Hi, we need a driverless four-wheel-drive work vehicle with an arm that picks apples. Growers can't find pickers, and three of them will try our first units this season, so getting working machines into their orchards matters more than polish. Plan on 10 a year. It's a premium product, but we still have to justify every expensive piece. Our maker is a metal fabricator that also does some plastics. There's no money for hardened moulds or press tools, and two people assemble with hand tools.

The apples run 70 to 110 mm, wet or dry, and hang 0.6 to 2.3 m up, as far as 1 m from the vehicle's centre line. The arm must handle 1 kg and pick one every ten seconds or so without bruising. Carry at least 40 kg of picked fruit. The top must take 1200 N in all, and growers will want to swap in other attachments, which get 24 V and 200 W. Stay at 48 V so nobody needs high-voltage training.

It must fit a 1.35 m gate and a 2.3 m trailer bed, weigh under 450 kg empty, and turn round within 8 m without tearing up the grass. Laden, it has to climb 8% rows all day and a 30% ramp for a few seconds, and stay put on that ramp with the power off. Give it 15 km/h between blocks and 200 mm under the belly when laden. It works in rain, mud and dust, will nose into the odd trunk, and needs somewhere to hook a tow rope. Use tyres that any quad-bike dealer stocks. I want four hours per charge, and one person with hand tools should be able to change a battery in the field. Anyone nearby must be able to stop it from any side, and the supervisor from a distance.

## Design

## What the orchard asks for

I budget 345 kg empty, but heavier bought units could bring it to 375 kg. The sums use 375 + 120 = 495 kg, or 4.86 kN. With 5% rolling resistance:

- 8% row: 4.86 × 0.13 = 0.63 kN, continuous.
- 30% ramp: 4.86 × (0.29 + 0.05) = 1.65 kN to climb, 1.40 kN to hold.
- Farthest fruit: 1.0 m out and 2.3 m up. From a shoulder axis 1.05 m up, that is 1.60 m away.

## Choices that shape the vehicle

| Question | Chosen | Alternative, and why it loses |
|---|---|---|
| Drive | One motor, shafts, lockable differentials | Four hub motors of 190 Nm peak: with two wheels gripping, 2 × 190 / 0.305 = 1.25 kN, short of 1.65 |
| Turning | Steered front wheels | Skid steering: up to 0.7 × 4.86 × 1.27 / 2 = 2.2 kNm of scrub, which tears grass |
| Holding fruit | Four claws | A suction cup leaks on wet or leafy skin and needs an air hose through every joint |
| Arm's footing | Milled X-shaped bridge | A solid 356 × 428 × 80 aluminium block weighs 33 kg |

Batteries sit low at the sides with the driveline between them, and the electronics stand on shelves before and behind them. Two drilled rails on top take the arm, the crate or other attachments.

## Pulling, holding and turning

A 5 kW motor (16 Nm rated, 48 peak) drives through 4.5:1 and 3.6:1.

- Rated pull: about 70 × 3.6 / 0.305 = 0.83 kN; peak 2.5 kN.
- Parked: the motor's 32 Nm spring brake gives 32 × 16.2 / 0.305 = 1.70 kN. Springs engage both differential locks and the front clutch, so it holds all four wheels.
- Speed: 2.5 wheel turns a second on 610 mm tyres is 4.8 m/s.

The cardan shafts are rated at 190 Nm and the peak is 210, so software must cap torque when one axle does all the work.

Each corner has equal, parallel wishbones, and one hub carrier fits all four. At full droop the half-shafts run at 33°, so both their joints are fixed constant-velocity types, with a sliding spline between.

The steering actuator gives 100 Nm peak. Turning the wheels at standstill on firm ground takes about 2400 N × 0.7 × 0.10 m = 170 Nm at the kingpins, or 200 Nm at the column. The vehicle must therefore steer while rolling.

## Carrying 1200 N on a thin frame

The frame is 30 × 30 × 2 box tube. A cross beam with 600 N on each end sees 600 × 133 / 1961 = 41 MPa, or 122 MPa at three times gravity. Spacers pass through the deck and stand on the beams, so the plastic carries no load. Sleeves keep the rails' bolts from crushing the beams.

## An arm that reaches between branches

Links of 790 and 705 mm, 175 mm of wrist and 133 mm of gripper offset reach 1.80 m. Seven axes leave one spare for going round a branch. One joint design in four sizes holds motor, brake, strain-wave reducer and driver board.

| Axis | Needed, Nm | Rated / peak, Nm |
|---|---|---|
| Base, on a 30% side slope | 170 × 0.29 = 49 | 151 / 261 |
| Shoulder | about 170, estimate | 200 / 370 |
| Elbow | about 67, estimate | 75 / 117 |
| Four wrist axes | up to 16, estimate | 24 / 37 |

The base's output bearing takes 580 Nm of tilt, against the shoulder's 370 Nm peak. The arm tubes are 100 and 90 mm across, for stiffness.

One 350 N self-locking actuator closes all four claws: 350 / 4 × 17 / 92 = 16 N at each pad on an 80 mm apple. The pads meet the fruit past its equator and draw it against a rubber ring round the camera.

## What ten a year allows

| Pieces | Material | Process |
|---|---|---|
| Frame, wishbones, trays | S355 | Sawn, bent, turned or laser cut, welded |
| Bumper hoop | S235 | Tube bending |
| Hub carriers | 7075-T6 | Milled |
| Hubs, tie rods | C45 | Turned |
| Arm housings | A356 | Sand cast, bored |
| Bridge | 6061-T6 | Milled |
| Arm tubes | 6061-T6 | Sawn |
| Rails | 6063-T6 | Sawn, drilled |
| Fenders, side pods | ASA | Vacuum formed |
| Deck, splash walls | ASA | Laser cut, bent hot |
| Light frames | ASA | Routed |
| Nose and tail panels | Acrylic | Laser cut |
| Palm, claws, nose and arm guards, caps | PA12 | Powder printed |
| Crate | PP | Cut, bent, welded |

None needs a hardened mould. Castings need draft, machining stock and sound feeding; formed skins need open shapes that release.

Bought: motor, gearboxes, shafts, dampers, calipers, 12-inch quad wheels, batteries, the boxed electronics, reducers and frameless motors. The joints' driver boards are our own.

## Cables past seven joints

The arm's cable loops outside at base, shoulder, elbow and wrist pitch. A 5 mm cable runs through the hollow shafts of forearm roll and wrist yaw; tool roll gets a thinner one and a slip ring. O-rings lie under the caps and lip seals in the seams. Stop buttons or the radio stop cut power to the traction motor and the arm, and the spring brakes close.

## Building it and opening it again

1. Weld and coat the frame; bolt in the driveline and steering; hang the corners.
2. Fit electronics, batteries on their trays, bodywork, bumper and rails.
3. Build the joints on the bench, join the arm from the base out, then add gripper, crate and side pods.

For a battery change, two screws free the tray, which slides out 230 mm. The pod comes off, four screws release the pack, and 23 kg is lifted out. To reach the electronics, the fender and the splash wall come off; each box then slides out sideways after its own two screws, the inverter after a neighbour.

## Check against the brief

| Target | Verdict |
|---|---|
| 10 a year, no hard tooling | Met: soft moulds and sand casting only. Two people with hand tools also need a screw press for bearings and bushes |
| 1 kg in the gripper | To be tested: shoulder and elbow keep only 10 to 15% in hand, on weights still to be worked out |
| Fruit position | Met for distance, 1.80 m against 1.60; approach among branches to be tested |
| 70 to 110 mm fruit, no bruising | Sizes met: the claws open to 133 mm and close on 70; bruising and wet grip to be tested |
| Ten seconds an apple | To be tested |
| 40 kg of fruit | Met: 80 litres × 0.6 = 48 kg |
| 1200 N on top | Met: 122 MPa at three times gravity; S355 yields at 355 |
| 48 V; 24 V, 200 W outlet | Met; 240 W |
| Gate, trailer | Met: 1185 wide with wheels straight and the arm folded lengthwise, 1970 long |
| 450 kg | Met: 345 to 375 |
| 8 m turn | Met: about 6.7 m |
| Sparing the grass | To be tested |
| Slopes, parking | Met on paper: 0.63 of 0.83 kN rated, 1.65 of 2.5 peak, 1.40 of 1.70 parked |
| 15 km/h | Met: 17 |
| 200 mm belly, laden | Met: 270 less about 35 of spring travel leaves 235, before the tyres squash |
| Rain, mud, dust | To be tested |
| Trunks and towing | Rope hooks met, with three eyes. Towing without power missed: the wheels stay braked and drag, and the steering's worm keeps them turned as they stopped. The motor's brake needs a hand release that bars driving until it is put back, and the steering a hand crank, both reached from outside. To be worked out are the release's pull and its switch, the crank's way to the worm, and how to turn wheels that need 200 Nm at standstill through an actuator that gives 100. A pair of chocks goes out with every vehicle, since nothing else holds it on a slope once the brake is released. Trunks to be tested: 2 kN on the hoop's top gives 104 MPa, but an upright trunk in the middle meets the tow eye first. The eye must go back more than 27 mm, behind the guard's front, and the load at speed be worked out |
| Quad tyres | Met: 24 × 8-12 |
| Four hours | To be tested: 4.8 kWh allows 1.2 kW on average |
| Battery change | Met for tools. One person's lift isn't shown: NIOSH allows 23 kg only close to the body, and the pack must rise 330 mm over the tray's outer wall. That wall must fold down or unscrew |
| Stopping | Met: a button on each side, two at the tail, two at the nose, and the radio stop. Without the nose's own, the nearest button from there would be 0.8 m back, behind the front wheel. They sit 172 mm out, 27 mm clear of the bumper hoop; at the tail's 140 mm the hoop would cover their edges |
| Cost | Not costed: joints, driveline and batteries need quotes before we can justify them |

The model still lacks the brake's hand release and the steering's hand crank.

Weak spots still open on the first units:

- The wishbones' outer ends hang about 180 mm above the ground, lower than the belly. We must ask the growers whether their 200 mm counts there; if so, the lower ball joints must rise.
- Toe changes by 2 to 3° at the ends of wheel travel. The tie rods' inner balls must move 113 mm out and 32 mm down, so that the rods match the wishbones' length and slope in front view, and the steering linkage must be laid out anew for it.
- At full bump the springs see about 810 MPa, so fatigue needs a rig test, once the wire's grade is set and its life worked out.
- Transistors on the large joint boards may overheat at 21 A. This is the first bench test; their heat path to the housing must be designed before it.
- The wrist brakes hold 0.5 × 100 = 50 Nm, above their gears' 37 Nm peak, so they don't protect the gears in a crash. Brakes between 0.16 and 0.37 Nm must replace them.

design.py (build123d, millimetres) builds the pieces and their assembly, and ends with product, the parts list, where each made piece names the folder of its shop programs. Its other words: bodies: what moves as one, the first standing still; joins: how the copies of a body hold; joints: a tree, each at 0 in the pose drawn; flexible: thin and springy; stops: copies that meet at the end of a range; loops: pins that close a linkage; couples: gears, screws, belts and cables; rolls: how it runs on the floor; springs: their two ends; cables: drawn only; order: each copy with the way it comes from, and how far; show: about six seconds of the product at work; along: threaded on before the wire is fixed; carries: the load of its use; yearly: how many are made in a year; spec: the ratings, loads, sizes and flows of such a product; drives: what moves each axis; tools: tool points with their payload. Part 1 of 5:

FILE: design.py
"""Autonomous four-wheel-drive work vehicle with a seven-axis fruit-picking arm.

The nose points to -y, the front axle lies at y = 0, and +x is the vehicle's left.
"""

import math
from collections import defaultdict
from contextlib import contextmanager
from functools import cache
from typing import NamedTuple

from build123d import *


# Wheels. Along a wheel's axis, sizes count outward from the kingpin.
WHEELBASE = 1270
MIDDLE = WHEELBASE / 2
TRACK = 980
TYRE_D, TYRE_W = 610, 205
AXLE_Z = TYRE_D / 2
LUG_DEPTH, LUG_PITCHES = 13, 22
RIM_D, RIM_W = 305, 165  # 12 x 6.5 inch
STUD_CIRCLE = 110  # quad wheel pattern 4 x 110
KINGPIN_X = 420
WHEEL_OFFSET = TRACK / 2 - KINGPIN_X
CARRIER_IN, CARRIER_OUT, CARRIER_NOSE = 39, 62, 79
BEARING_AT, WHEEL_BEARING = 42, (30, 55, 32)  # DAC3055 double-row bearing
HUB_PRESS, CARRIER_PRESS, BUSH_PRESS = 0.016, 0.04, 0.08  # interference of both bearing rings, and of bushes and ball joints
DISC_AT, DISC_T, DISC_D = 84, 3.8, 200
HUB_FACE, HUB_END, HUB_PILOT = 100, 106, 58
SPLINE, SPLINE_PLAY = (6, 18, 22, 5), 0.06  # ISO 14 straight-sided spline 6 x 18 x 22, teeth 5 wide
CALIPER_HOLES = [(30, -88), (-30, -88)]
STUD_KNURL, STUD_L, STUD_PRESS, DISC_CIRCLE = (12, 10), 30, 0.04, 104  # wheel stud M10 x 1.25: its knurl's diameter and length; circle of the brake rotor's bolts
RIM_T, CONE_D, WHEEL_NUT = 4, 12, (17, 14)  # the wheel's disc; the small end of its 60 degree seats; the nut across flats, and high
BOOT_GUARD = [(-45, CARRIER_IN), (-45, -12), (-2, -66), (21, -94), (37, -94), (54, -40), (45, 25), (45, CARRIER_IN)]  # up from the axle, and outward from the kingpin; its lower edge clears the wishbone at full droop and lock
BOOT_GUARD_Y, BOOT_GUARD_T = -72, 2

# Suspension: equal, parallel wishbones
PIVOT_X, PIVOT_Y, ARM_RISE, BALL_Z = 125, 115, 115, 100
ARM_LENGTH = math.hypot(KINGPIN_X - PIVOT_X, ARM_RISE)
ARM_SLOPE = math.degrees(math.atan2(ARM_RISE, KINGPIN_X - PIVOT_X))
DROOP, BUMP = 12, 21  # degrees of the wishbones, 172 mm at the wheel
LEG_D, LEG_WALL, LEG_SEAT, LEG_KNEE, LEG_BEND = 22, 3, 22.4, 62, 50
LEG_ANGLE = math.degrees(math.atan2(PIVOT_Y, ARM_LENGTH - LEG_KNEE))
EYE_D, EYE_W, EYE_SEAT, BUSH_D = 34, 36, 12.5, 20
CUP_D, CUP_H, CUP_SEAT, CUP_TILT = 54, 36, 25, 17  # the cups lean against their wishbones, so that the ball joints are centred at mid travel
BALL_JOINT_D, BALL_JOINT_FOOT, BALL_JOINT_TOP, BALL_D, BALL_NECK = 34, 16, 8, 27, 15
BALL_TAPER, STUD_HOLE = (16, 8), 10.05  # ball stud: taper of 16 at 1:8; reamed hole for a tie rod's stud
WHEEL_CLIP, BALL_CLIP = (58, 2, 2.15), (35.7, 1.5, 1.6)  # DIN 472 circlips 55 and 34: groove diameter, thickness, groove width
EAR_IN, EAR_OUT = 56, 70  # hub carrier's ears, above and below the axle
GUSSET_AT, GUSSET_T, GUARD_HOLE_Y = 200, 8, 32
CLEVIS_HOLE, DAMPER_EYE_W = 40, 25
DAMPER_TOP = (140, 734)
DAMPER_D, SPRING_D, SPRING_WIRE, SPRING_FOOT, SPRING_HEAD = 38, 80, 10, 62, 45
SPRING_FREE, SPRING_COILS = 237, 7  # 42 N/mm, 11 at the wheel: the rated load takes 35 of the 113 mm of bump

# Steering
STEER_ARM, STEER_OUTSET, STEER_ARM_T = 85, 10, 16
COLUMN_Y, PITMAN, PITMAN_SPREAD, PITMAN_Z, PITMAN_T = 300, 100, 22, 450, 10
ROD_BALL, ROD_NOSE, ROD_END_L = 20, 22, 52  # ball above its seat; ball to the tie rod's tip, and to its lock nut
ROD_CRANK, ROD_FLATS = 15, (10, 20, 80)  # the rod ends are cranked to the rod's slope; spanner flats: across, long, and from the outer end
STEER_RANGE = 28  # at the column; the inner wheel turns 37 degrees, the outer 24

# Driveline
SHAFT_Z = AXLE_Z + ARM_RISE
PROP_Z, MOTOR_Z, GEARBOX_L, PINION_NOSE = 390, 550, 110, 105
PROP_D, PROP_WALL, SLIP_L, SLIP_ROOM = 28, 2, 90, 15
PLUNGE, PLUNGE_AT, PLUNGE_L, SLEEVE_R = 10, 125, 70, 14  # a half-shaft's sliding spline: its travel each way, where it begins, its length, and its sleeve
LOCK_D, LOCK_X, LOCK_AT, LOCK_SOCKET = 40, (-30, 44), (84, 22), 20  # a differential lock's solenoid: its diameter, its ends, its place before and above the axle, and its socket
PROP_FLANGE, PROP_FLANGE_T, PROP_CIRCLE, PROP_PILOT = 65, 6, 52, (35, 1.5)  # DIN 65 flange of a cardan shaft
CROSS_AT, CROSS_L, CROSS_PIN, YOKE_W, YOKE_GAP = 30, 50, 12, 20, 32
GEARBOX_RATIO, AXLE_RATIO = 4.5, 3.6
FOOT_HOLES = [(x, y) for x in (-35, 35) for y in (-40, 40)]
MOTOR_CIRCLE = 160

# Frame
TUBE, TUBE_WALL, TUBE_R = 30, 2, 3
SLEEVE_D, SLEEVE_WALL, SLEEVE_HOLE = 14, 2.5, 14.2  # sleeves that keep an M8 bolt from crushing a tube
DRAIN_D, FRAME_DRAINS, RAIL_DRAINS = 6, (-730, -380, 380, 730), (-690, 0, 690)  # from the vehicle's middle
FRAME_X, LOWER_Z, UPPER_Z, UPRIGHT_Y, FRAME_BEND = 70, 285, 704, -220, 90
FRAME_SIDE, FRAME_TOP, FRAME_FLOOR = FRAME_X + TUBE / 2, UPPER_Z + TUBE / 2, LOWER_Z + TUBE / 2
NOSE_Y = UPRIGHT_Y - TUBE / 2
SHEET, PLATE_T, STAY_T, THICK_T, POST_GAP = 3, 5, 6, 8, 42
POST_FACE = PIVOT_Y + POST_GAP / 2 + SHEET
MID_POST_Y, OUTRIGGER_Y, BEAM_L, OUTRIGGER_L = 385, 510, 490, 580
SHELF_Z, SHELF_T, SHELF_W, SHELF_Y = 540, 4, 412, 232
WALL_X, WALL_TOP, WALL_SCREWS = 180, 688, [(197, 185), (197, 305)]  # splash walls beside the shelves
BOX_X, BOX_HOLES, FIN_H = 125, [(-25, -50), (25, 50)], 20
SOCKET_H, BATTERY_SOCKET, MOTOR_SOCKETS, STUD_PITCH = 10, (-70, 0), (40, 86, 75), 26
UNITS = {  # end, place across the shelf, height, cooling fins
    "Brake unit": ("front", BOX_X, 95, 0), "Converter": ("front", -BOX_X, 70, 7),
    "Inverter": ("rear", 0, 85, 12), "Computer": ("rear", BOX_X, 95, 9), "Power box": ("rear", -BOX_X, 85, 0),
}
SOCKETS = {  # one for each lead: x, y and diameter; plus, minus and the phases are M8 studs under boots
    "Brake unit": {"supply": (0, 38, 20), "left front": (26, 38, 14), "right front": (-26, 38, 14), "left rear": (26, 62, 14), "right rear": (-26, 62, 14)},
    "Converter": {"supply": (26, 62, 20), "steering": (26, 38, 20), "brakes": (0, 38, 20), "computer": (0, 62, 20), "outlet": (-26, 62, 20)},
    "Inverter": {
        "plus": (-36, 36, 20), "minus": (-12, 36, 20), "power box": (10, 36, 14), "computer": (25, 36, 14), "motor": (40, 36, 14),
        **{phase: (k * STUD_PITCH, 62, 20) for k, phase in enumerate("UVW", -1)},
    },
    "Computer": {
        **{name: (18 * k, 40, 14) for k, name in enumerate(("inverter", "rear camera", "left lamp", "right lamp", "front camera"), -2)},
        **{name: (18 * k, 62, 14) for k, name in enumerate(("palm camera", "left camera", "supply", "right camera", "satellite aerial"), -2)},
    },
    "Power box": {
        "left battery": (-24, 56, 30), "right battery": (24, 56, 30), "charger": (-30, 22, 22), "converter": (0, 22, 22), "arm": (30, 22, 22),
        "plus": (30, -10, 20), "minus": (30, -36, 20), "inverter": (0, -10, 14), "front axle": (-30, -10, 14),
        **{name: (16 * k - 38, -36, 14) for k, name in enumerate(("left aerial", "right aerial", "front lock", "rear lock"))},
        **{f"{name} stop": (22 * k - 33, -62, 14) for k, name in enumerate(("left front", "left rear", "right rear", "right front"))},
        "left nose stop": (-15, -16, 14), "right nose stop": (13, -20, 14),
    },
}
STEERING_HOLES = [(x, y) for x in (-36, 36) for y in (-26, 4)]
BATTERY, BATTERY_X = (230, 300, 330), 255
TRAY_Z, TRAY_SCREWS = FRAME_FLOOR + TUBE + 2, [(x, y) for x in (-85, 85) for y in (-60, 60)]
SLIDE, SLIDE_X, SLIDE_SCREWS = (210, 26, 28), 90, (115, 195, 275)  # a telescopic slide: length, width and height; its inner end; its screws
SLIDE_Y, SLIDE_Z = MIDDLE - OUTRIGGER_Y - TUBE / 2, FRAME_FLOOR + TUBE / 2  # the outriggers' inner faces, from the vehicle's middle
WEB_END, TRAY_LOCK = 360, (58, LOWER_Z - TUBE / 2)  # the outer end of a tray's webs; its locking screws from the middle, and its lowest edge
PANEL_BOLT_Z, PANEL_SCREW_Z, TOE_BOLT = 668, 502, (118, 425)
LENS_X = 190  # the cameras look out between the bumper hoop and the light frame

# Bodywork
SKIN = 3
DECK_Z, SHOULDER_Z = 800, FRAME_TOP + TUBE + SKIN
DECK_EDGE = [(133, DECK_Z), (155, 778), (157, SHOULDER_Z), (260, SHOULDER_Z), (288, 724)]
DECK_SCREW, DECK_SCREW_Y, DECK_TAB_L = (274, 738), 200, 115
LIGHT_FRAME = [(136, 802), (161, 777), (161, 755), (261, 755), (292, 721), (292, 657), (249, 618), (187, 501), (150, 488)]
LIGHT_FRAME_W, LIGHT_FRAME_T, LIGHT_FRAME_BEVEL, PANEL_T = 28, 32, 6, 5
LIGHT_FRAME_SCREWS = [(side * x, z) for side in (-1, 1) for x, z in ((110, 788), (278, 690), (196, 548))]
BADGE = [(123, 773), (132, 764), (132, 724), (100, 702)]
LAMP, LAMP_AT, STOP_AT = (104, 26), (200, 692), (140, 610)
NOSE_STOP_AT = (172, 610)  # farther out than on the tail, clear of the bumper hoop and under the camera
FENDER_IN, FENDER_OUT, FENDER_Z, FENDER_LIP_Z = 305, 553, 800, 757
FLAP_TOP, FLAP_FOOT = (255, 715), (415, 335)
FENDER_BEAD = (490, 518, 528, 7)  # the bead along the outer edge: inner foot, crest, outer foot, height
FLAP_ANGLE = math.degrees(math.atan2(FLAP_TOP[1] - FLAP_FOOT[1], FLAP_FOOT[0] - FLAP_TOP[0]))
FLAP_SCREW_X, FLAP_SCREW_Z, FENDER_NUT_X, FENDER_NUT_H = 345, 508, 460, 8
FENDER_ARCH = [(-262, 662), (-145, 748), (135, 748), (251, 680), (397, 335)]  # clear of the tyre at full bump and any lock
POD_IN, POD_OUT, OUTLET_Y, OUTLET_Z, OUTLET_SCREW = 295, 440, 85, 575, 68
AERIAL_AT, POD_PLUG_AT, POD_PLUG = (335, 200), (325, 70), (40, 70, 26)
POD_SEAM, POD_STEP, POD_BEVEL = 372, 2, [(385, 742), (POD_OUT, 695)]
POD_STOP_Y, STOP_HOLE = -215, 22.3  # a 22 mm stop button stands proud on the front of each pod's bevel
POD_GRIP, POD_GRIP_Z = (110, 30), 357  # the hand hole by which a battery is drawn out
PUCK, PUCK_Y = (100, 32), 1440  # the satellite aerial on the deck's tail
HOOP_D, HOOP_WALL, HOOP_Y, HOOP_BEND = 36, 2.5, -294, 56
HOOP_PATH = [(138, 362), (138, 520), (65, 700)]
GUARD_BACK, GUARD_FRONT, GUARD_WALL, NOSE_EYE_Z, NOSE_EYE_Y = -276, -366, 4, 474, -314
BUMPER_BOLT_Z, GUARD_SCREWS = (405, 465), [(x, z) for x in (-35, 35) for z in (385, 440)]
HOOP_BAR_Z, HOOP_BAR_W, GUARD_TOP_SCREWS, CHIN_NOTCH = 508, 26, [(-71, -298), (71, -298)], (56, 5)
NOSE_TAB, NOSE_TAB_Z = (27, 30), 532

# Rails and attachments
RAIL_X, RAIL_Z, RAIL_W, RAIL_H, RAIL_WALL, RAIL_R = 218, 788, 80, 40, 4, 10
RAIL_TOP = RAIL_Z + RAIL_H
RAIL_L, RAIL_PITCH, RAIL_HOLES = 1620, 125, 13
RIVET_NUT_D, RIVET_NUT_L, RIVET_NUT_SINK = 11, 16, 0.6
RAIL_BOLT_Y = (-PIVOT_Y, MID_POST_Y, WHEELBASE - MID_POST_Y, WHEELBASE + PIVOT_Y)
RAIL_CAP_SCREW, SPACER_NOSE, DECK_HOLE = 10, 18, 23
ARM_Y = MIDDLE - 4.5 * RAIL_PITCH
BLOCK_H, BLOCK_WALL, BLOCK_RIM, BLOCK_BOLT_Y = 138, 8, 10, RAIL_PITCH
BRIDGE_H, BRIDGE_HUB, BRIDGE_LEG, BRIDGE_SKIN, BRIDGE_ANGLE = 80, 160, 32, 8, 47
BRIDGE_SCREWS = [(y, z) for y in (-180, 180) for z in (-22, -60)]
BRIDGE_POCKET, TUBE_ROOM = 100, (18, 5)  # under the hub; round the wire tube's end
CRATE_W, CRATE_L, CRATE_H, CRATE_T = 752, 400, 280, 5
RISER, RISER_WALL, RISER_R, PEG_Y = 50, 3, 4, (-RAIL_PITCH / 2, RAIL_PITCH / 2)
PEG_D, PEG_L, PEG_NECK, PEG_HOLE = 20, 35, 14, 22
SLOT_W, SLOT_L, SLOT_PITCH, SLOT_Z, HAND_HOLE, HAND_HOLE_Z = 11, 88, 24, 78, (156, 32), 234


class Drive(NamedTuple):
    """One size of joint cartridge. Its seam lies at z = 0, and the motor toward -z."""

    name: str
    d: float  # reducer, outside
    gear: float  # reducer, seam to back face
    case_circle: float
    case_screw: int
    case_screws: int
    out_d: float
    out_circle: float
    out_screw: int
    out_screws: int
    stator: tuple  # outside, bore, length
    bearing: tuple  # bore, outside, width
    board_d: float
    ratio: int
    sunk: float = 0  # how deep the reducer hangs in a pocket of the next link

    @property
    def cup_d(self):
        return self.stator[0] + 5

    @property
    def cup_at(self):
        return self.gear + self.bearing[2] + LIP

    @property
    def seat(self):
        return self.cup_at + CUP_FLANGE

    @property
    def ring(self):
        return 2.5 * (self.case_screw + 1)

    @property
    def floor_at(self):
        return self.cup_at + self.stator[2] + 2 * END_ROOM

    @property
    def brake_at(self):
        return self.floor_at + self.bearing[2] + FLOAT + LIP

    @property
    def board_at(self):
        return self.brake_at + BRAKE_FLANGE + STANDOFF

    @property
    def board_circle(self):
        return self.board_d - 9

    @property
    def plugs(self):
        """On the driver board: the bus, the motor's leads and the brake's leads."""
        bus, motor = {74: (57, 51), 54: (40.5, 37)}[self.board_d]
        return [*circle(bus, 1, BUS_TURN), *circle(motor, 1, BRIDGE_TURN), *circle(self.board_d - 15, 1, BRAKE_TURN)]

    @property
    def board_hole(self):
        return {74: 15.5, 54: 11}[self.board_d]

    @property
    def leads(self):
        """The motor's three leads, 1.5 or 0.5 mm2: the diameter of each, their grommet's bore, and the hole in the cup."""
        return {74: (2.4, 7, 8.5), 54: (1.6, 5.5, 7)}[self.board_d]

    @property
    def phase_holes(self):
        """Pitch and diameter of the board's holes for the motor's leads."""
        return {74: (6, 2.15), 54: (4.8, 1.2)}[self.board_d]

    @property
    def motor_ring_d(self):
        return {20: 34, 15: ENCODER_D}[self.bearing[0]]

    @property
    def shaft_d(self):
        """Both ends of the rotor shaft."""
        return self.bearing[0] - 0.2

    @property
    def pin(self):
        """The pin that lines up reducer, plate, cup and housing."""
        return circle(self.case_circle, 1, 180 / self.case_screws)[0]

    @property
    def dowel(self):
        """The dowel that clocks the next link on the output."""
        return circle(self.out_d - 11, 1, 180 / self.out_screws)[0]

    @property
    def groove(self):
        """Outside and inside diameter of the face seal's groove in the next link."""
        inside = self.d + (POCKET_ROOM + 3 if self.sunk else 1)
        return inside + 2 * SEAL_W, inside

    @property
    def tube_d(self):
        return {20: 14, 15: 9}[self.bearing[0]]

    @property
    def tube_bore(self):
        return {20: 11, 15: 6.5}[self.bearing[0]]

    @property
    def tube_seat(self):
        """The wire tube's end, under the output encoder's ring."""
        return self.tube_d - 0.6

    @property
    def bush(self):
        """Bore, outside and length of the dry bush that carries the wire tube's end in the rotor shaft."""
        return self.tube_d, self.tube_d + 2, {20: 8, 15: 6}[self.bearing[0]]


HEAVY = Drive("XL", 138, 56, 125, 6, 12, 100, 72, 8, 8, (85, 52, 30), (20, 32, 7), 74, 160)
LARGE = Drive("L", 142, 40, 130, 5, 12, 100, 72, 8, 8, (85, 52, 30), (20, 32, 7), 74, 160, sunk=50)
MEDIUM = Drive("M", 93, 34, 84, 4, 8, 68, 48, 5, 8, (70, 42, 22), (20, 32, 7), 74, 120)
SMALL = Drive("S", 72, 25, 64, 3, 6, 50, 30, 4, 6, (50, 30, 14), (15, 24, 5), 54, 100)
LIP, CUP_FLANGE, END_ROOM, BRAKE_FLANGE, BRAKE_H, STANDOFF, BOARD_T = 2, 5, 2, 3, 14, 18, 1.6
BUS_TURN, BRAKE_TURN, BRIDGE_TURN = 60, 165, 300  # on a driver board: the plug, the brake's leads and the three half bridges
ENCODER_D, ENCODER_H, ENCODER_GAP, SET_SCREW = 29, 5.2, 1.3, (2.5, 3)  # nonius rings; the gap to the board leaves 0.4 over the sensor
LEAD_TURN, LEAD_PLUG, LEAD_PLUG_TURN, LEAD_PITCH = 97, (5.5, 20, 13.7), 50, 3.5  # behind the cup: where the motor's leads leave it, and their plug
BRAKE_PLUG, BRAKE_PLUG_TURN = (4, 11, 7), 198
BORE_CLIPS = {32: (33.7, 1.2, 1.3), 24: (25.2, 1.2, 1.3)}  # snap rings in DIN 472 grooves: groove diameter, thickness, groove width
CLIP_BOSS, CLIP_WALL = 3.5, {32: 4, 24: 2.5}  # the boss round that groove: its height, and its wall
TUBE_FLANGE, TUBE_PLAY, BUSH_TIGHT = 2, 0.06, 0.04  # the wire tube's flange and its play before anodising; interference of its bush
POCKET_ROOM = 1  # round a sunk reducer
SHAFT_FLAT, SHAFT_CLIPS = 0.8, {20: (19, 1.2, 1.3), 15: (14.3, 1, 1.1)}  # DIN 471 circlips: groove diameter, thickness, groove width
PIN, DOWEL, DOWEL_OUT = (3, 20), (5, 10), 4  # ISO 2338
DOWEL_HOLE, PIN_CLEAR = (5.05, 5.5), 3.2  # in the pieces that slip over them
SLIP, TIGHT, FLOAT = 0.4, 0.01, 1  # taken off a flange that its pilot centres; interference of a bearing's ring; room for the wave spring
SNUG = 0.15  # taken off a flange that centres a housing
REGISTER, LEAD_IN = 1.5, 0.5  # height of the bearing plate's two pilots; chamfer of seats and pilots
SEAM, PILOT = 1, 2  # gap between two links; depth of a link's pilot on the reducer's output
SEAL_W, SEAL_DEPTH, SEAL_SQUEEZE = 3, 2.5, 0.2  # groove of the face seal in each seam, and the seal's squeeze on each flank

# Arm
CAST_WALL, FLOOR, CAP_RIM, CAP_H, SPIGOT_L = 4, 10, 10, 15, 45
CAP_CORD, CAP_SEAT = 2, (2.6, 1.5)  # the O-ring under a cap, and its seat
FLARE_D = 149  # round the shoulder's reducer, behind the column
UPPER_ARM, FOREARM = 790, 705
UPPER_TUBE, FORE_TUBE, ARM_TUBE_WALL = 100, 90, 2.5
FOOT_D, SHOULDER_H, SHOULDER_OFFSET, ROOT_OFFSET, ROOT_SOCKET = 149, 85, 200, 62, 150
ELBOW_SOCKET, ELBOW_OFFSET, FORE_OFFSET, FORE_SOCKET = 61, 62, 91, 138
WRIST_H, WRIST_OFFSET, BEND_D, BEND_R, BEND_IN, BEND_OUT = 59, 56, 88, 76, 124, 121
TOOL_H, TOOL_OFFSET, FLANGE_D, FLANGE_H, FLANGE_SPIGOT = 53, 64, 68, 16, 44
FLANGE_RIM, FLANGE_BORE = (81, 4.5), 16  # the rim covers the seam
NECK_BALL, NECK_D, NECK_ANGLE, PALM_AT, FINGER_TURN, CLAWS = 52, 56, 68, 27, 60, 4
NECK_ROOM, NECK_BOSS, GRIP_BORE, TOOL_PLUG = (38, 47), 14, 20.6, (12, 16, 7)  # the room for the leads' plug and loops: its bore and its dome; where the mouth's boss begins
CHANNEL_D, CHANNEL_R, CHANNEL_TURN = 6, 13, 45  # beside the actuator, for the camera's lead
FINGER_PIN, PIN_HOLE, FINGER_LEVER, FINGER_W, FINGER_LUG = (25, 54), 3, 17, 44, 12
SPOOL_GROOVE, SPOOL_FLANGE, SPOOL_CORE = 8, 2, 7.6
PAD_W, PAD_T = 20, 2
EYE_CAMERA, EYE_AT, EYE_HOLES = (23, 25), 76, [(-8, -8), (8, 8)]  # the camera between the claws: its side and length, its level, and its screws
EYE_MOUNT_D, EYE_FLOOR, EYE_SCREWS = 35, 2.5, 54  # its mount, and the mount's screw circle
REST_AT, REST_BORE = 103, 25  # the rubber ring round the lens, against which the claws draw the fruit
FRUIT_AT = 143  # the centre of an 80 mm apple on that ring
CABLE_D, SOCKET_HOLE, SOCKET_OUT, SOCKET_IN, CLIP_OUT = 10, 18, 7, 9, 13
SHOULDER_LEAN, FOREARM_DIP, FOREARM_ROLL, WRIST_YAW, TOOL_ROLL = 34.8, 18.7, 45, 90, -45

# ISO fasteners by thread: pitch, clearance hole, cap head, hexagon across flats, bolt head and nut heights
PITCH = {2.5: 0.45, 3: 0.5, 4: 0.7, 5: 0.8, 6: 1, 8: 1.25, 10: 1.5, 12: 1.75, 16: 2}
CLEAR = {2.5: 2.9, 3: 3.4, 4: 4.5, 5: 5.5, 6: 6.6, 8: 9, 10: 11, 12: 13.5, 16: 17.5}
CAP_HEAD = {2.5: 4.5, 3: 5.5, 4: 7, 5: 8.5, 6: 10, 8: 13, 10: 16}
FLATS = {6: 10, 8: 13, 10: 16, 12: 18, 16: 24}
BOLT_HEAD = {6: 4, 8: 5.3, 10: 6.4}
NUT_H = {6: 5.2, 8: 6.8, 10: 8.4, 12: 10.8, 16: 14.8}

X, Y, Z = Vector(1, 0, 0), Vector(0, 1, 0), Vector(0, 0, 1)
ON_BASE = (Align.CENTER, Align.CENTER, Align.MIN)
HANGING = (Align.CENTER, Align.CENTER, Align.MAX)
CUT = Mode.SUBTRACT
FLIP = Rot(180, 0, 0)


# ---------------------------------------------------------------- sketches and features


def sin(degrees):
    return math.sin(math.radians(degrees))


def cos(degrees):
    return math.cos(math.radians(degrees))


def frame(origin, z, x=None):
    """The place at origin whose z points along z."""
    z = Vector(z).normalized()
    x = Vector(x) if x is not None else X if abs(z.X) < 0.9 else Y
    return Plane(Vector(origin), x - z * x.dot(z), z).location


def axis_of(place):
    return Plane(place).z_dir


def circle(d, count, start=0):
    """Points on a bolt circle."""
    return [(d / 2 * cos(start + 360 * k / count), d / 2 * sin(start + 360 * k / count)) for k in range(count)]


def both_sides(points):
    """A symmetric outline from its +x half."""
    return [*points, *[(-p[0], *p[1:]) for p in reversed(points)]]


def outline(points, plane=Plane.XZ):
    """A closed sketch. A point's third number is its corner: a radius, or a chamfer if negative."""
    with BuildSketch(plane) as sketch:
        Polygon(*[p[:2] for p in points], align=None)
        for u, v, *corner in points:
            if corner and corner[0]:
                vertex = sketch.vertices().sort_by_distance((u, v, 0))[0]
                (fillet if corner[0] > 0 else chamfer)(vertex, abs(corner[0]))
    return sketch.sketch


def inset(points, by, closed=True):
    """The line that runs at a distance on the right of a polyline."""
    points, out = [Vector(p[0], p[1]) for p in points], []
    for k, p in enumerate(points):
        before = p - points[k - 1] if closed or k else points[1] - p
        after = points[(k + 1) % len(points)] - p if closed or k < len(points) - 1 else before
        a, b = before.normalized().cross(Z), after.normalized().cross(Z)
        q = p + (a + b) * (by / (1 + a.dot(b)))
        out.append((q.X, q.Y))
    return out


def band(points, thickness, radius, plane=Plane.XZ):
    """The section of a bent sheet that lies on the right of a polyline."""
    corners = [Vector(*p) for p in points]
    right = [(b - a).cross(c - b).Z < 0 for a, b, c in zip(corners, corners[1:], corners[2:])]
    face = [0, *[radius + thickness * turn for turn in right], 0]
    back = [0, *[radius + thickness * (not turn) for turn in right], 0]
    other = inset(points, thickness, closed=False)
    return outline([(*p, r) for p, r in zip(points, face)] + [(*p, r) for p, r in zip(other, back)][::-1], plane)


def faceted(facets, within, wall=0, radius=8):
    """The convex body under planes of three points each, with rounded creases; with wall, the room inside it."""
    size = 1800
    body = Solid.make_box(size, size, size, Plane(Vector(within) - Vector(1, 1, 1) * size / 2))
    for a, b, c in facets:
        normal = (Vector(b) - Vector(a)).cross(Vector(c) - Vector(a)).normalized()
        normal *= math.copysign(1, normal.dot(Vector(a) - Vector(within)))
        body = body.split(Plane(Vector(a) - normal * wall, z_dir=normal), Keep.BOTTOM)
    creases = [e for e in body.edges() if max(map(abs, e.center() - Vector(within))) < size / 2 - 1]
    return body.fillet(radius - wall, creases) if radius else body


def drill(places, d, depth=None):
    """Holes from each place down its -z; through everything if no depth is given."""
    with Locations(*places):
        if depth:
            Cylinder(d / 2, depth, align=HANGING, mode=CUT)
        else:
            Cylinder(d / 2, 4000, mode=CUT)


def tap(places, d, depth):
    """Blind tapped holes from each place down its -z, drilled three pitches deeper."""
    drill(places, d, depth)
    drill(places, d - PITCH[d], depth + 3 * PITCH[d])


def hexagon(flats, plane=Plane.XY):
    with BuildSketch(plane) as sketch:
        RegularPolygon(flats / 2, 6, major_radius=False)
    return sketch.sketch


def spline(plane=Plane.XY, play=0):
    count, minor, major, width = SPLINE
    with BuildSketch(plane) as sketch:
        with PolarLocations(major / 2, count):
            Rectangle(major / 2, width + play)
        Circle((major + play) / 2, mode=Mode.INTERSECT)
        Circle((minor + play) / 2)
    return sketch.sketch


def box_section(w=TUBE, h=TUBE, wall=TUBE_WALL, r=TUBE_R, plane=Plane.XY):
    with BuildSketch(plane) as sketch:
        RectangleRounded(w, h, r)
        RectangleRounded(w - 2 * wall, h - 2 * wall, r - wall, mode=CUT)
    return sketch.sketch


def ring(outside, bore, plane=Plane.XY):
    with BuildSketch(plane) as sketch:
        Circle(outside / 2)
        Circle(bore / 2, mode=CUT)
    return sketch.sketch


def bent_line(points, radius):
    with BuildLine() as line:
        FilletPolyline(*points, radius=radius)
    return line.wire()


def make_ring(outside, bore, width):
    with BuildPart() as part:
        extrude(ring(outside, bore), width)
    return part.part


# ---------------------------------------------------------------- standard parts


def make_cap_screw(d, length):
    with BuildPart() as part:
        revolve(outline([(0, -length), (d / 2, -length, -0.1 * d), (d / 2, 0), (CAP_HEAD[d] / 2, 0), (CAP_HEAD[d] / 2, d, -0.08 * d), (0, d)]), Axis.Z)
        extrude(hexagon(0.8 * d, Plane.XY.offset(d)), -0.55 * d, mode=CUT)
    return part.part


def make_button_screw(d, length):
    head, high = {3: 5.7, 4: 7.6, 5: 9.5, 6: 10.5}[d], 0.55 * d
    with BuildPart() as part:
        revolve(outline([(0, -length), (d / 2, -length, -0.1 * d), (d / 2, 0), (head / 2, 0), (head / 2, 0.15 * high), (0.42 * head, 0.55 * high), (0.22 * head, high), (0, high)]), Axis.Z)
        extrude(hexagon(0.6 * d, Plane.XY.offset(high)), -0.35 * d, mode=CUT)
    return part.part


def make_flanged_screw(d, length):
    """Button head on a flange, ISO 7380-2, where it bears on plastic."""
    flange, rim, high = (2 * d + 1.6) / 2, 0.2 * d, 0.55 * d
    with BuildPart() as part:
        revolve(outline([(0, -length), (d / 2, -length, -0.1 * d), (d / 2, 0), (flange, 0), (flange, rim, 0.5), (0.85 * d, rim), (0.68 * d, 0.8 * high), (0.4 * d, high), (0, high)]), Axis.Z)
        extrude(hexagon(0.6 * d, Plane.XY.offset(high)), -0.35 * d, mode=CUT)
    return part.part


def make_rivet_nut():
    """Knurled M8 rivet nut with a small countersunk head; its bulge under the wall is left off."""
    r = RIVET_NUT_D / 2 + 0.02
    with BuildPart() as part:
        revolve(outline([(4, 0), (r + RIVET_NUT_SINK - 0.02, 0), (r, 0.02 - RIVET_NUT_SINK), (r, -RIVET_NUT_L, -0.6), (4, -RIVET_NUT_L)]), Axis.Z)
    return part.part


def make_tapping_screw(d, length):
    with BuildPart() as part:
        revolve(outline([(0, -length), (0.1 * d, -length), (d / 2, 0.8 * d - length), (d / 2, 0), (0.95 * d, 0), (0.95 * d, 0.48 * d), (0.62 * d, 0.83 * d), (0, 0.83 * d)]), Axis.Z)
    return part.part


def make_bolt(d, length):
    with BuildPart() as part:
        revolve(outline([(0, -length), (d / 2, -length, -0.6), (d / 2, 0), (0, 0)]), Axis.Z)
        extrude(hexagon(FLATS[d]), BOLT_HEAD[d])
    return part.part


def make_nut(d):
    with BuildPart() as part:
        extrude(hexagon(FLATS[d]), NUT_H[d])
        with Locations((0, 0, NUT_H[d])):
            Cone(0.47 * FLATS[d], 0.4 * FLATS[d], 0.3 * d, align=ON_BASE)
        Hole(d / 2)
    return part.part


def make_flat_nut(d, flats, high):
    with BuildPart() as part:
        extrude(hexagon(flats), high)
        Hole(d / 2)
    return part.part


def make_grooved_pin(d, length):
    r, ridge = d / 2, d / 2 + 0.04
    with BuildPart() as part:
        revolve(outline([(0, 0), (r, 0, -0.1 * d), (r, length - 8), (ridge, length - 7), (ridge, length, -0.1 * d), (0, length)]), Axis.Z)
    return part.part


def make_gland():
    """M16 x 1.5, for the outer cable."""
    with BuildPart() as part:
        revolve(outline([(0, -8), (8, -8), (8, 0), (7.6, 0), (7.6, 5.5), (10.6, 5.5), (10.6, 19), (7.6, 25), (0, 25)]), Axis.Z)
        extrude(hexagon(19), 3.5)
        Hole(CABLE_D / 2)
    return part.part


def make_cable_clip():
    """Snaps into a side hole of the rail, whose face is z = 0; the cable runs along y."""
    with BuildPart() as part:
        revolve(outline([(0, -9), (2.4, -9), (3.9, -RAIL_WALL - 0.1), (3.35, -RAIL_WALL - 0.1), (3.35, 0), (8, 0), (8, 2), (3, 2), (3, 6.5), (0, 6.5)]), Axis.Z)
        with Locations((0, 0, -1)):
            Box(2.4, 10, 9, align=HANGING, mode=CUT)
        extrude(ring(CABLE_D + 4, CABLE_D, Plane(frame((0, 0, CLIP_OUT), Y))), 5, both=True)
    return part.part


def make_bearing_ring(bearing, outer):
    bore, outside, width = bearing
    split = bore + 0.32 * (outside - bore)
    return make_ring(outside, split + 0.6, width) if outer else make_ring(split, bore, width)


def make_ball_race(bearing, outer):
    bore, outside, width = bearing
    with BuildPart() as part:
        add(make_bearing_ring(bearing, outer))
        with Locations((0, 0, width / 2)):
            Torus((bore + outside) / 4, (outside - bore) / 7 + 0.01 * outer, mode=CUT if outer else Mode.ADD)
    return part.part


def make_o_ring(bore, cord):
    with BuildPart() as part:
        Torus((bore + cord) / 2, cord / 2)
    return part.part


def make_panel_socket():
    """Socket with two power poles, three signal poles and a coaxial contact that snaps into a wall, whose outside is z = 0, with two springy arms."""
    r = SOCKET_HOLE / 2 - 0.15
    with BuildPart() as part:
        revolve(outline([(0, -SOCKET_IN), (r - 2, -SOCKET_IN), (r - 2, -2.5), (r, -2.5, -0.5), (r, 0), (r + 3, 0), (r + 3, 2), (r - 1, 3), (r - 1, SOCKET_OUT), (0, SOCKET_OUT)]), Axis.Z)
        for side in (-1, 1):
            arm = [(r - 2.5, -SOCKET_IN), (r - 1, -SOCKET_IN), (r + 0.6, -3.1), (r - 0.4, -3.1), (r - 1.7, 1 - SOCKET_IN), (r - 2.5, 1 - SOCKET_IN)]
            extrude(outline([(side * x, z) for x, z in arm]), 1.5, both=True)
    return part.part


# ---------------------------------------------------------------- frame


def lower_rail_points():
    half = MIDDLE - UPRIGHT_Y
    return [(0, -half, FRAME_TOP), (0, -half, LOWER_Z), (0, half, LOWER_Z), (0, half, FRAME_TOP)]


def make_lower_rail():
    """Bent up at both ends into the uprights of nose and tail."""
    path = bent_line(lower_rail_points(), FRAME_BEND)
    with BuildPart() as part:
        sweep(box_section(plane=Plane(path @ 0, X, path % 0)), path)
        drill([frame((0, 0, PANEL_BOLT_Z), Y)], CLEAR[6])
        drill([frame((0, 0, PANEL_SCREW_Z), Y)], 5)
        drill([frame((0, side * (MIDDLE - NOSE_Y - TUBE - 1), PANEL_SCREW_Z), Y * -side) for side in (-1, 1)], 10, 5)  # passes the screw's head
        drill([frame((0, NOSE_Y - MIDDLE, z), -Y) for z in BUMPER_BOLT_Z], SLEEVE_HOLE, TUBE + 5)
        drill([frame((0, side * TRAY_LOCK[0], LOWER_Z), X) for side in (-1, 1)], SLEEVE_HOLE)
        drill([frame((0, y, LOWER_Z - TUBE / 2), -Z) for y in FRAME_DRAINS], DRAIN_D, 5)  # drains; the bore is waxed through them
    return part.part


def frame_tube(length, holes=(), way=Z):
    with BuildPart() as part:
        extrude(box_section(plane=Plane.YZ), length / 2, both=True)
        if holes:
            drill([frame((x, 0, 0), way) for x in holes], SLEEVE_HOLE)
    return part.part


def make_frame_sleeve():
    """Its chamfers take the welds, which are dressed flush."""
    r = SLEEVE_D / 2
    with BuildPart() as part:
        revolve(outline([(r - SLEEVE_WALL, 0), (r, 0, -1), (r, TUBE, -1), (r - SLEEVE_WALL, TUBE)]), Axis.Z)
    return part.part


def make_upper_rail():
    return frame_tube(2 * (MIDDLE - UPRIGHT_Y) - TUBE)


def make_cross_beam():
    return frame_tube(BEAM_L, (-RAIL_X, RAIL_X))


def make_mid_post():
    return frame_tube(UPPER_Z - LOWER_Z - TUBE)


def make_outrigger():
    return frame_tube(OUTRIGGER_L, [side * x for side in (-1, 1) for x in SLIDE_SCREWS], Y)


def make_pivot_post():
    """A channel between lower and upper rail that carries one eye of each wishbone."""
    half, reach, bottom = POST_GAP / 2 + SHEET, PIVOT_X - FRAME_SIDE + 15, LOWER_Z - TUBE / 2
    with BuildPart() as part:
        extrude(band([(reach, -half), (0, -half), (0, half), (reach, half)], SHEET, SHEET, Plane.XY.offset(bottom)), FRAME_TOP - bottom, dir=Z)
        side = [(-1, bottom), (35, bottom), (reach, bottom + 25), (reach, 345), (45, 370), (45, 470), (reach, 495), (reach, 550), (26, 620), (26, FRAME_TOP), (-1, FRAME_TOP)]
        extrude(outline(side), half, both=True, mode=Mode.INTERSECT)
        drill([frame((PIVOT_X - FRAME_SIDE, 0, SHAFT_Z + z), Y) for z in (-BALL_Z, BALL_Z)], 10.3)
        drill([frame((TOE_BOLT[0] - FRAME_SIDE, 0, TOE_BOLT[1]), Y)], CLEAR[8])
    return part.part


def make_damper_plate():
    x, z = DAMPER_TOP
    with BuildPart() as part:
        extrude(outline(both_sides([(x + 16, z + 14, 10), (x + 16, FRAME_TOP, 10)]), Plane.XY), PLATE_T, dir=Z)
        drill([(-x, z), (x, z)], 10.3)
    return part.part


def make_drive_plate():
    """Under the gearbox and each final drive."""
    with BuildPart() as part:
        with BuildSketch():
            RectangleRounded(2 * FRAME_X + 10, 130, 8)
        extrude(amount=THICK_T)
        drill(FOOT_HOLES, CLEAR[10])
        drill([(0, 0)], 36)
    return part.part


def shelf(holes):
    with BuildPart() as part:
        extrude(outline(both_sides([(SHELF_W / 2, MID_POST_Y - TUBE / 2, 5), (SHELF_W / 2, POST_FACE, 5)]), Plane.XY), SHELF_T, dir=-Z)
        drill([(side * BOX_X + x, SHELF_Y + y) for side in (-1, 1) for x, y in BOX_HOLES], CLEAR[6])
        drill([(side * x, y) for side in (-1, 1) for x, y in WALL_SCREWS], 6)
        for places, d in holes:
            drill(places, d)
    return part.part


def make_front_shelf():
    return shelf([([(x, COLUMN_Y + y) for x, y in STEERING_HOLES], CLEAR[8]), ([(0, COLUMN_Y)], 40)])


def make_rear_shelf():
    return shelf([([(x, SHELF_Y + y) for x, y in BOX_HOLES], CLEAR[6])])


def make_splash_wall():
    """Parts a shelf from the wheel well; with two screws out, the boxes slide out sideways. It lies about the middle of its screws."""
    (x, first), (_, last) = WALL_SCREWS
    with BuildPart() as part:
        extrude(band([(SHELF_W / 2, SHELF_Z), (WALL_X, SHELF_Z), (WALL_X, WALL_TOP)], SKIN, SKIN), (first + last) / 2 - POST_FACE - 2, both=True)
        drill([(x, side * (last - first) / 2) for side in (-1, 1)], CLEAR[6])
    return part.part


def make_toe_bracket():
    """An angle on the rear pivot posts that holds the inner ends of the toe links."""
    y, top, half = COLUMN_Y - PITMAN, PITMAN_Z + PITMAN_T, TOE_BOLT[0] + 16
    with BuildPart() as part:
        extrude(band([(POST_FACE, TOE_BOLT[1] - 14), (POST_FACE, top), (y + 18, top)], PLATE_T, 6, Plane.YZ), half, both=True)
        face = both_sides([(36, top + 1), (36, top - 16), (half, TOE_BOLT[1] + 12), (half, TOE_BOLT[1] - 14)])
        extrude(outline(face), COLUMN_Y, both=True, mode=Mode.INTERSECT)
        drill([frame((0, 0, PROP_Z), Y)], CROSS_L + 18)  # clears the cardan joint
        drill([(-PITMAN_SPREAD, y), (PITMAN_SPREAD, y)], STUD_HOLE)
        drill([frame((side * TOE_BOLT[0], 0, TOE_BOLT[1]), Y) for side in (-1, 1)], CLEAR[8])
    return part.part


def make_battery_tray():
    """Slides out sideways with its battery; its outer wall carries the side pod, and its slope has a hand hole."""
    wall = POD_OUT - SKIN
    heel, knee = Vector(385, 0, TRAY_Z), Vector(wall, 0, 410)
    with BuildPart() as part:
        extrude(band([(wall, 665), (knee.X, knee.Z), (heel.X, heel.Z), (125, TRAY_Z)], SHEET, SHEET), 155, both=True)
        drill([(BATTERY_X + x, y) for x, y in TRAY_SCREWS], CLEAR[8])
        drill([(BATTERY_X, 0)], 130)
        slope = (knee - heel).normalized()
        with BuildSketch(Plane(frame(heel + slope * 38, slope.cross(Y), Y))):
            SlotOverall(POD_GRIP[0], POD_GRIP[1] + 4)
        extrude(amount=2 * SHEET, both=True, mode=CUT)
        screws, cables = outlet_holes(wall)
        drill(screws, CLEAR[5], 10)
        drill(cables, 80, 10)
    return part.part


def make_tray_web():
    """One of two under a tray, screwed to a slide; it stands up along y."""
    back, low, waist = FRAME_SIDE + PLATE_T, TRAY_LOCK[1], SLIDE_Z - 10
    with BuildPart() as part:
        foot = [(back, low), (150, low, 20), (265, waist, 20), (WEB_END, waist, 5)]
        extrude(outline([*foot, (WEB_END, TRAY_Z), (108, TRAY_Z, 5), (back, SLIDE_Z)], Plane.XY), PLATE_T, dir=Z)
        drill([(x, SLIDE_Z) for x in SLIDE_SCREWS], CLEAR[6])
    return part.part


def make_tray_lock_plate():
    """Across the ends of a tray's webs; it seats on the lower rail, where two screws lock the tray shut."""
    half, (screw, low) = SLIDE_Y - SLIDE[1] + 4, TRAY_LOCK
    with BuildPart() as part:
        extrude(outline(both_sides([(half, FRAME_FLOOR, 3), (half, low, 3)]), Plane.XY), PLATE_T, dir=Z)
        drill([(-screw, LOWER_Z), (screw, LOWER_Z)], CLEAR[8])
    return part.part


def slide_holes(y, way):
    return [frame((x - SLIDE_X - SLIDE[0] / 2, y, 0), Y * way) for x in SLIDE_SCREWS]


def slide_section(play=0):
    """The runner's section: a bar with a head that the rail holds."""
    _, width, high = SLIDE
    half = [(width, high / 2), (width / 2 + 2 - play, high / 2), (width / 2 + 2 - play, 5 + play), (12 + play, 5 + play), (12 + play, 10 + play), (7 - play, 10 + play)]
    return outline(half + [(y, -z) for y, z in half[::-1]], Plane.YZ)


def make_slide_rail():
    """Its back is y = 0."""
    length, width, high = SLIDE
    with BuildPart() as part:
        Box(length, width / 2 + 1.5, high, align=(Align.CENTER, Align.MIN, Align.CENTER))
        extrude(slide_section(0.05), length, both=True, mode=CUT)
        drill(slide_holes(0, -1), 6, 6)
    return part.part


def make_slide_runner():
    with BuildPart() as part:
        extrude(slide_section(), SLIDE[0] / 2, both=True)
        drill(slide_holes(SLIDE[1], 1), 6, 9)
    return part.part


def make_fender_stay():
    top = FENDER_Z - SKIN - FENDER_NUT_H
    with BuildPart() as part:
        extrude(band([(BEAM_L / 2 - 12, FRAME_TOP), (325, FRAME_TOP), (385, top), (FENDER_NUT_X + 20, top)], STAY_T, 1.5 * STAY_T), 18, both=True)
        drill([(FENDER_NUT_X, 0)], CLEAR[6])
    return part.part


def deck_screw(depth, y=DECK_SCREW_Y):
    """The place of a screw in the deck's left skirt, so deep under its outside."""
    return frame((DECK_SCREW[0], y, DECK_SCREW[1]), X + Z, Y) * Pos(0, 0, -depth)


def on_skirt(side, depth):
    """The same place on either side of the vehicle's front half."""
    return Rot(0, 0, 90 - 90 * side) * deck_screw(depth, side * DECK_SCREW_Y)

def make_deck_tab():
    """Welded from below to the end of a cross beam, it takes a screw of the deck's skirt; it has a hole for either side of the vehicle."""
    under = inset(DECK_EDGE[-3:], SKIN, closed=False)
    with BuildPart() as part:
        extrude(band([(BEAM_L / 2, under[1][1]), under[1], (under[2][0] - 4, under[2][1] + 4)], SHEET, SHEET), DECK_TAB_L / 2, both=True)
        drill([deck_screw(0, side * (DECK_TAB_L / 2 - TUBE / 2)) for side in (-1, 1)], CLEAR[6], 10)
    return part.part


def make_fender_nut():
    """Bonding nut M6 on a round foot."""
    with BuildPart() as part:
        revolve(outline([(3, 0), (7, 0), (7, FENDER_NUT_H - 1.5), (14, FENDER_NUT_H - 1.5), (14, FENDER_NUT_H), (0, FENDER_NUT_H), (0, FENDER_NUT_H - 1), (3, FENDER_NUT_H - 1)]), Axis.Z)
    return part.part


def make_flap_stay():
    """An angle under a shelf, behind both mud flaps."""
    hole, top = flap_screw(0).position, SHELF_Z - SHELF_T
    up = Vector(-cos(FLAP_ANGLE), sin(FLAP_ANGLE))
    heel = Vector(hole.Y, hole.Z) + up * ((top - hole.Z) / up.Y)
    points = [tuple(heel - up * 44)[:2], (heel.X, top), (heel.X + 32, top)]
    with BuildPart() as part:
        extrude(band(points, SHEET, SHEET, Plane.YZ), FLAP_SCREW_X + 15, both=True)
        drill([Pos(x, 0, 0) * flap_screw(1) for x in (0, -2 * FLAP_SCREW_X)], CLEAR[6], 6)
    return part.part


# ---------------------------------------------------------------- suspension and steering


def leg_points():
    return [(EYE_SEAT, PIVOT_Y, 0), (LEG_KNEE, PIVOT_Y, 0), (ARM_LENGTH - CUP_SEAT * cos(LEG_ANGLE), CUP_SEAT * sin(LEG_ANGLE), 0)]


def make_wishbone_leg():
    path = bent_line(leg_points(), LEG_BEND)
    with BuildPart() as part:
        sweep(ring(LEG_D, LEG_D - 2 * LEG_WALL, Plane(path @ 0, z_dir=path % 0)), path)
    return part.part


def make_wishbone_eye():
    """A spot face locates the leg for welding."""
    r, half = EYE_D / 2, EYE_W / 2
    with BuildPart() as part:
        revolve(outline([(BUSH_D / 2, -half, -0.8), (r, -half, -0.8), (r, half, -0.8), (BUSH_D / 2, half, -0.8)]), Axis.Z)
        drill([frame((r, 0, 0), X)], LEG_SEAT, r - EYE_SEAT)
    return part.part


def leg_ways(lean):
    """The two legs, seen from a cup that leans by an angle."""
    return [Vector(-cos(LEG_ANGLE) * cos(lean), side * sin(LEG_ANGLE), cos(LEG_ANGLE) * sin(lean)) for side in (-1, 1)]


def make_wishbone_cup(lean=CUP_TILT):
    """Its mouth points to the hub carrier: up on the lower wishbone."""
    r, half, bore = CUP_D / 2, CUP_H / 2, BALL_JOINT_D / 2
    with BuildPart() as part:
        revolve(outline([(bore - 3, -half), (r, -half, -0.5), (r, half, -0.5), (bore, half, -0.8), (bore, -BALL_JOINT_FOOT), (bore - 3, -BALL_JOINT_FOOT)]), Axis.Z)
        drill([(0, 0, BALL_JOINT_TOP + BALL_CLIP[2])], BALL_CLIP[0], BALL_CLIP[2])
        drill([frame(way * (CUP_SEAT + 12), way, Z) for way in leg_ways(lean)], LEG_SEAT, 12)
    return part.part


def make_upper_wishbone_cup():
    return make_wishbone_cup(-CUP_TILT)


def make_wishbone_gusset():
    edge = [(u, (ARM_LENGTH - u) * sin(LEG_ANGLE) / cos(LEG_ANGLE) + 4) for u in (GUSSET_AT - 28, GUSSET_AT + 28)]
    with BuildPart() as part:
        extrude(outline([(*p, 4) for p in edge + [(u, -y) for u, y in edge[::-1]]], Plane.XY), GUSSET_T, dir=Z)
        drill([(GUSSET_AT, y) for y in (-GUARD_HOLE_Y, GUARD_HOLE_Y)], 6)
    return part.part


def make_damper_clevis():
    half, foot = DAMPER_EYE_W / 2 + 0.25 + SHEET, LEG_D / 2 + GUSSET_T
    with BuildPart() as part:
        extrude(band([(half, CLEVIS_HOLE + 14), (half, foot), (-half, foot), (-half, CLEVIS_HOLE + 14)], SHEET, SHEET, Plane.YZ), 17, both=True)
        extrude(outline(both_sides([(17, CLEVIS_HOLE + 14, 14), (17, 0)])), half, both=True, mode=Mode.INTERSECT)
        drill([frame((0, 0, CLEVIS_HOLE), Y)], 10.3)
    return part.part


def make_pivot_bush():
    half, r = POST_GAP / 2 - 0.1, (BUSH_D + BUSH_PRESS) / 2
    with BuildPart() as part:
        revolve(outline([(5.05, -half), (r, -half, -1), (r, half, -1), (5.05, half)]), Axis.Z)
    return part.part


def ball_socket(ball):
    """The room for a ball and for its neck, which leaves toward +z and swings 22 degrees each way."""
    with BuildPart() as room:
        Sphere(ball / 2 + 0.05)
        Cone(0.1, 40 * sin(56), 40 * cos(56), align=ON_BASE)
    return room.part


def make_ball_joint():
    r = (BALL_JOINT_D + BUSH_PRESS) / 2
    with BuildPart() as part:
        revolve(outline([(0, -BALL_JOINT_FOOT), (r, -BALL_JOINT_FOOT, -1), (r, BALL_JOINT_TOP, -0.5), (0, BALL_JOINT_TOP)]), Axis.Z)
        add(ball_socket(BALL_D), mode=CUT)
    return part.part


def taper_r(depth):
    """The radius of a ball stud's taper, so deep in the carrier's ear."""
    d, ratio = BALL_TAPER
    return (d - depth / ratio) / 2


def make_ball_stud():
    seat, grip = BALL_Z - EAR_OUT, EAR_OUT - EAR_IN
    with BuildPart() as part:
        Sphere(BALL_D / 2)
        taper = [(taper_r(-4), seat - 4), (taper_r(grip - 1), seat + grip - 1)]
        revolve(outline([(0, 0), (BALL_NECK / 2, 0), (BALL_NECK / 2, 18), *taper, (6, seat + grip - 1), (6, seat + grip + 16.5, -0.6), (0, seat + grip + 16.5)]), Axis.Z)
    return part.part


def make_rod_end(crank=ROD_CRANK):
    """The inner end, with a right-hand thread."""
    with BuildPart() as part:
        with Locations(frame((8, 0, 0), X)):
            Cylinder(8.5, ROD_END_L - 8, align=ON_BASE)
        with BuildPart(mode=Mode.PRIVATE) as head:
            revolve(outline([(0, -13), (14, -13, 4), (14, 6, -1), (0, 6)]), Axis.Z)
        add(head.part, rotation=(0, crank, 0))
        drill([frame((ROD_END_L, 0, 0), X)], 12, 34)
        add(ball_socket(19), rotation=(0, crank, 0), mode=CUT)
    return part.part


def make_outer_rod_end():
    """Its thread is left-handed."""
    return make_rod_end(-ROD_CRANK)


def make_rod_stud():
    """A collar, and a ground shank for a reamed hole."""
    tip = ROD_BALL + STEER_ARM_T + 12.5
    with BuildPart() as part:
        Sphere(9.5)
        revolve(outline([(0, 0), (5, 0), (5, ROD_BALL - 4), (8, ROD_BALL - 2), (8, ROD_BALL), (5, ROD_BALL), (5, tip, -0.6), (0, tip)]), Axis.Z)
    return part.part


ROD_INNER = Vector(PITMAN_SPREAD, COLUMN_Y - PITMAN, PITMAN_Z + PITMAN_T + ROD_BALL)
ROD_OUTER = Vector(KINGPIN_X + STEER_OUTSET, STEER_ARM, AXLE_Z + STEER_ARM_T / 2 + ROD_BALL)
TIE_ROD_L = round((ROD_OUTER - ROD_INNER).length - 2 * ROD_NOSE)


def make_tie_rod():
    """M12, right-handed at z = 0 and left-handed at the far end: a spanner on its flats sets the toe."""
    flats, length, back = ROD_FLATS
    with BuildPart() as part:
        revolve(outline([(0, 0), (6, 0, -1), (6, TIE_ROD_L, -1), (0, TIE_ROD_L)]), Axis.Z)
        with Locations(*[(side * (flats / 2 + 2), 0, TIE_ROD_L - back) for side in (-1, 1)]):
            Box(4, 14, length, mode=CUT)
    return part.part


def make_pitman_arm():
    with BuildPart() as part:
        extrude(outline(both_sides([(20, 24, 16), (PITMAN_SPREAD + 18, -PITMAN - 15, 12)]), Plane.XY), PITMAN_T, dir=Z)
        extrude(spline(play=SPLINE_PLAY), PITMAN_T, mode=CUT)
        drill([(-PITMAN_SPREAD, -PITMAN), (PITMAN_SPREAD, -PITMAN)], STUD_HOLE)
    return part.part


def make_steering_unit():
    """Worm housing, motor and angle sensor, standing on z = 0.."""
    with BuildPart() as part:
        with BuildSketch():
            RectangleRounded(96, 72, 12)
        extrude(amount=70)
        with Locations((0, 0, 70)):
            Cylinder(28, 12, align=ON_BASE)
        with Locations(frame((0, -30, 38), -Y)):
            Cylinder(34, 100, align=ON_BASE)
        drill([frame((0, 0, 0), -Z)], 25.1, 60)
        drill([frame((x, y, 0), -Z) for x, y in STEERING_HOLES], 8, 18)
    return part.part


def make_steering_shaft():
    seat = PITMAN_Z + PITMAN_T - SHELF_Z
    with BuildPart() as part:
        revolve(outline([(0, 59.9), (12.5, 59.9), (12.5, seat), (8, seat), (8, seat - PITMAN_T - 25, -1), (0, seat - PITMAN_T - 25)]), Axis.Z)
        extrude(spline(Plane.XY.offset(seat)), 0.5 - PITMAN_T)
    return part.part


def damper_foot(lift=0):
    """The damper's lower eye (x, z) with the wishbones lifted by an angle."""
    slope = ARM_SLOPE - lift
    return Vector(PIVOT_X + GUSSET_AT * cos(slope) + CLEVIS_HOLE * sin(slope), SHAFT_Z + BALL_Z - GUSSET_AT * sin(slope) + CLEVIS_HOLE * cos(slope))


def damper_length(lift=0):
    return (Vector(*DAMPER_TOP) - damper_foot(lift)).length


DAMPER_L = damper_length()
DAMPER_IN, DAMPER_OUT = DAMPER_L - damper_length(BUMP), damper_length(-DROOP) - DAMPER_L
PISTON_AT = 32 + DAMPER_IN
SPRING_L = round(DAMPER_L - SPRING_HEAD - SPRING_FOOT, 1)


def damper_eye(z):
    with Locations(frame((0, 0, z), Y)):
        Cylinder(14, DAMPER_EYE_W)
        Hole(5.05)


def make_damper_body():
    top = PISTON_AT + 10 + DAMPER_OUT
    with BuildPart() as part:
        r = DAMPER_D / 2
        revolve(outline([(0, 10), (9, 10), (9, 23), (r, 27), (r, top + 10, -1), (6.05, top + 10), (6.05, top), (15.05, top), (15.05, 32), (0, 32)]), Axis.Z)
        damper_eye(0)
    return part.part


def make_damper_rod():
    """Piston, rod, upper spring seat and eye."""
    seat = SPRING_FOOT + SPRING_L
    with BuildPart() as part:
        collar = [(6, seat - 5), (SPRING_D / 2 - SPRING_WIRE - 1, seat - 5), (SPRING_D / 2 - SPRING_WIRE - 1, seat), (SPRING_D / 2 + 1, seat), (SPRING_D / 2 + 1, seat + 4), (9, seat + 9)]
        revolve(outline([(0, PISTON_AT), (15, PISTON_AT), (15, PISTON_AT + 10), (6, PISTON_AT + 10), *collar, (9, DAMPER_L - 10), (0, DAMPER_L - 10)]), Axis.Z)
        damper_eye(DAMPER_L)
    return part.part


def make_spring_seat():
    """The damper's threaded preload collar."""
    r, inner = SPRING_D / 2 + 1, SPRING_D / 2 - SPRING_WIRE - 1
    with BuildPart() as part:
        revolve(outline([(DAMPER_D / 2, -12), (26, -12), (r, -4), (r, 0), (inner, 0), (inner, 5), (DAMPER_D / 2, 5)]), Axis.Z)
    return part.part


def make_coil_spring():
    return make_ring(SPRING_D, SPRING_D - 2 * SPRING_WIRE, SPRING_L)


# ---------------------------------------------------------------- hubs and wheels: z points outward from the kingpin, y to the vehicle's middle


def carrier_plate():
    arm = STEER_ARM_T / 2
    half = [(arm, STEER_ARM + 13), (arm, STEER_ARM - 13, 11), (42, 17, 11), (EAR_OUT, 17), (EAR_OUT, -17), (41, -17, 10.5), (41, -99, 10)]
    return outline(both_sides(half), Plane.XY.offset(CARRIER_IN))


def carrier_posts():
    """The two ears and the steering arm, each with its inner end."""
    ears = [([(side * x, y) for x, y in ((EAR_IN, -17), (EAR_OUT, -17), (EAR_OUT, 17), (EAR_IN, 17))], -16) for side in (-1, 1)]
    return ears + [(both_sides([(STEER_ARM_T / 2, STEER_ARM + 13), (STEER_ARM_T / 2, STEER_ARM - 13)]), STEER_OUTSET - 13)]


def make_hub_carrier():
    """The same above and below the axle, so that one piece serves all four corners.."""
    _, outside, width = WHEEL_BEARING
    with BuildPart() as part:
        extrude(carrier_plate(), CARRIER_OUT - CARRIER_IN, dir=Z)
        with Locations((0, 0, CARRIER_OUT)):
            Cylinder(36, CARRIER_NOSE - CARRIER_OUT, align=ON_BASE)
        for points, end in carrier_posts():
            extrude(outline(points, Plane.XY.offset(CARRIER_IN)), CARRIER_IN - end, dir=-Z)
        drill([(0, 0, CARRIER_NOSE)], outside - CARRIER_PRESS, CARRIER_NOSE - BEARING_AT)
        drill([(0, 0, BEARING_AT + width + WHEEL_CLIP[2])], WHEEL_CLIP[0], WHEEL_CLIP[2])
        drill([(0, 0)], outside - 6)
        drill(CALIPER_HOLES, CLEAR[8])
        drill([frame((0, STEER_ARM, STEER_OUTSET), X)], STUD_HOLE)
        with Locations(*[frame(way * EAR_IN, way) for way in (-X, X)]):
            Cone(taper_r(EAR_OUT - EAR_IN), taper_r(0), EAR_OUT - EAR_IN, align=ON_BASE, mode=CUT)
    return part.part


def make_circlip(d, thickness, _):
    with BuildPart() as part:
        extrude(ring(d, 0.84 * d), thickness)
        with Locations((0.46 * d, 0, 0)):
            Box(0.2 * d, 0.24 * d, 10, mode=CUT)
    return part.part
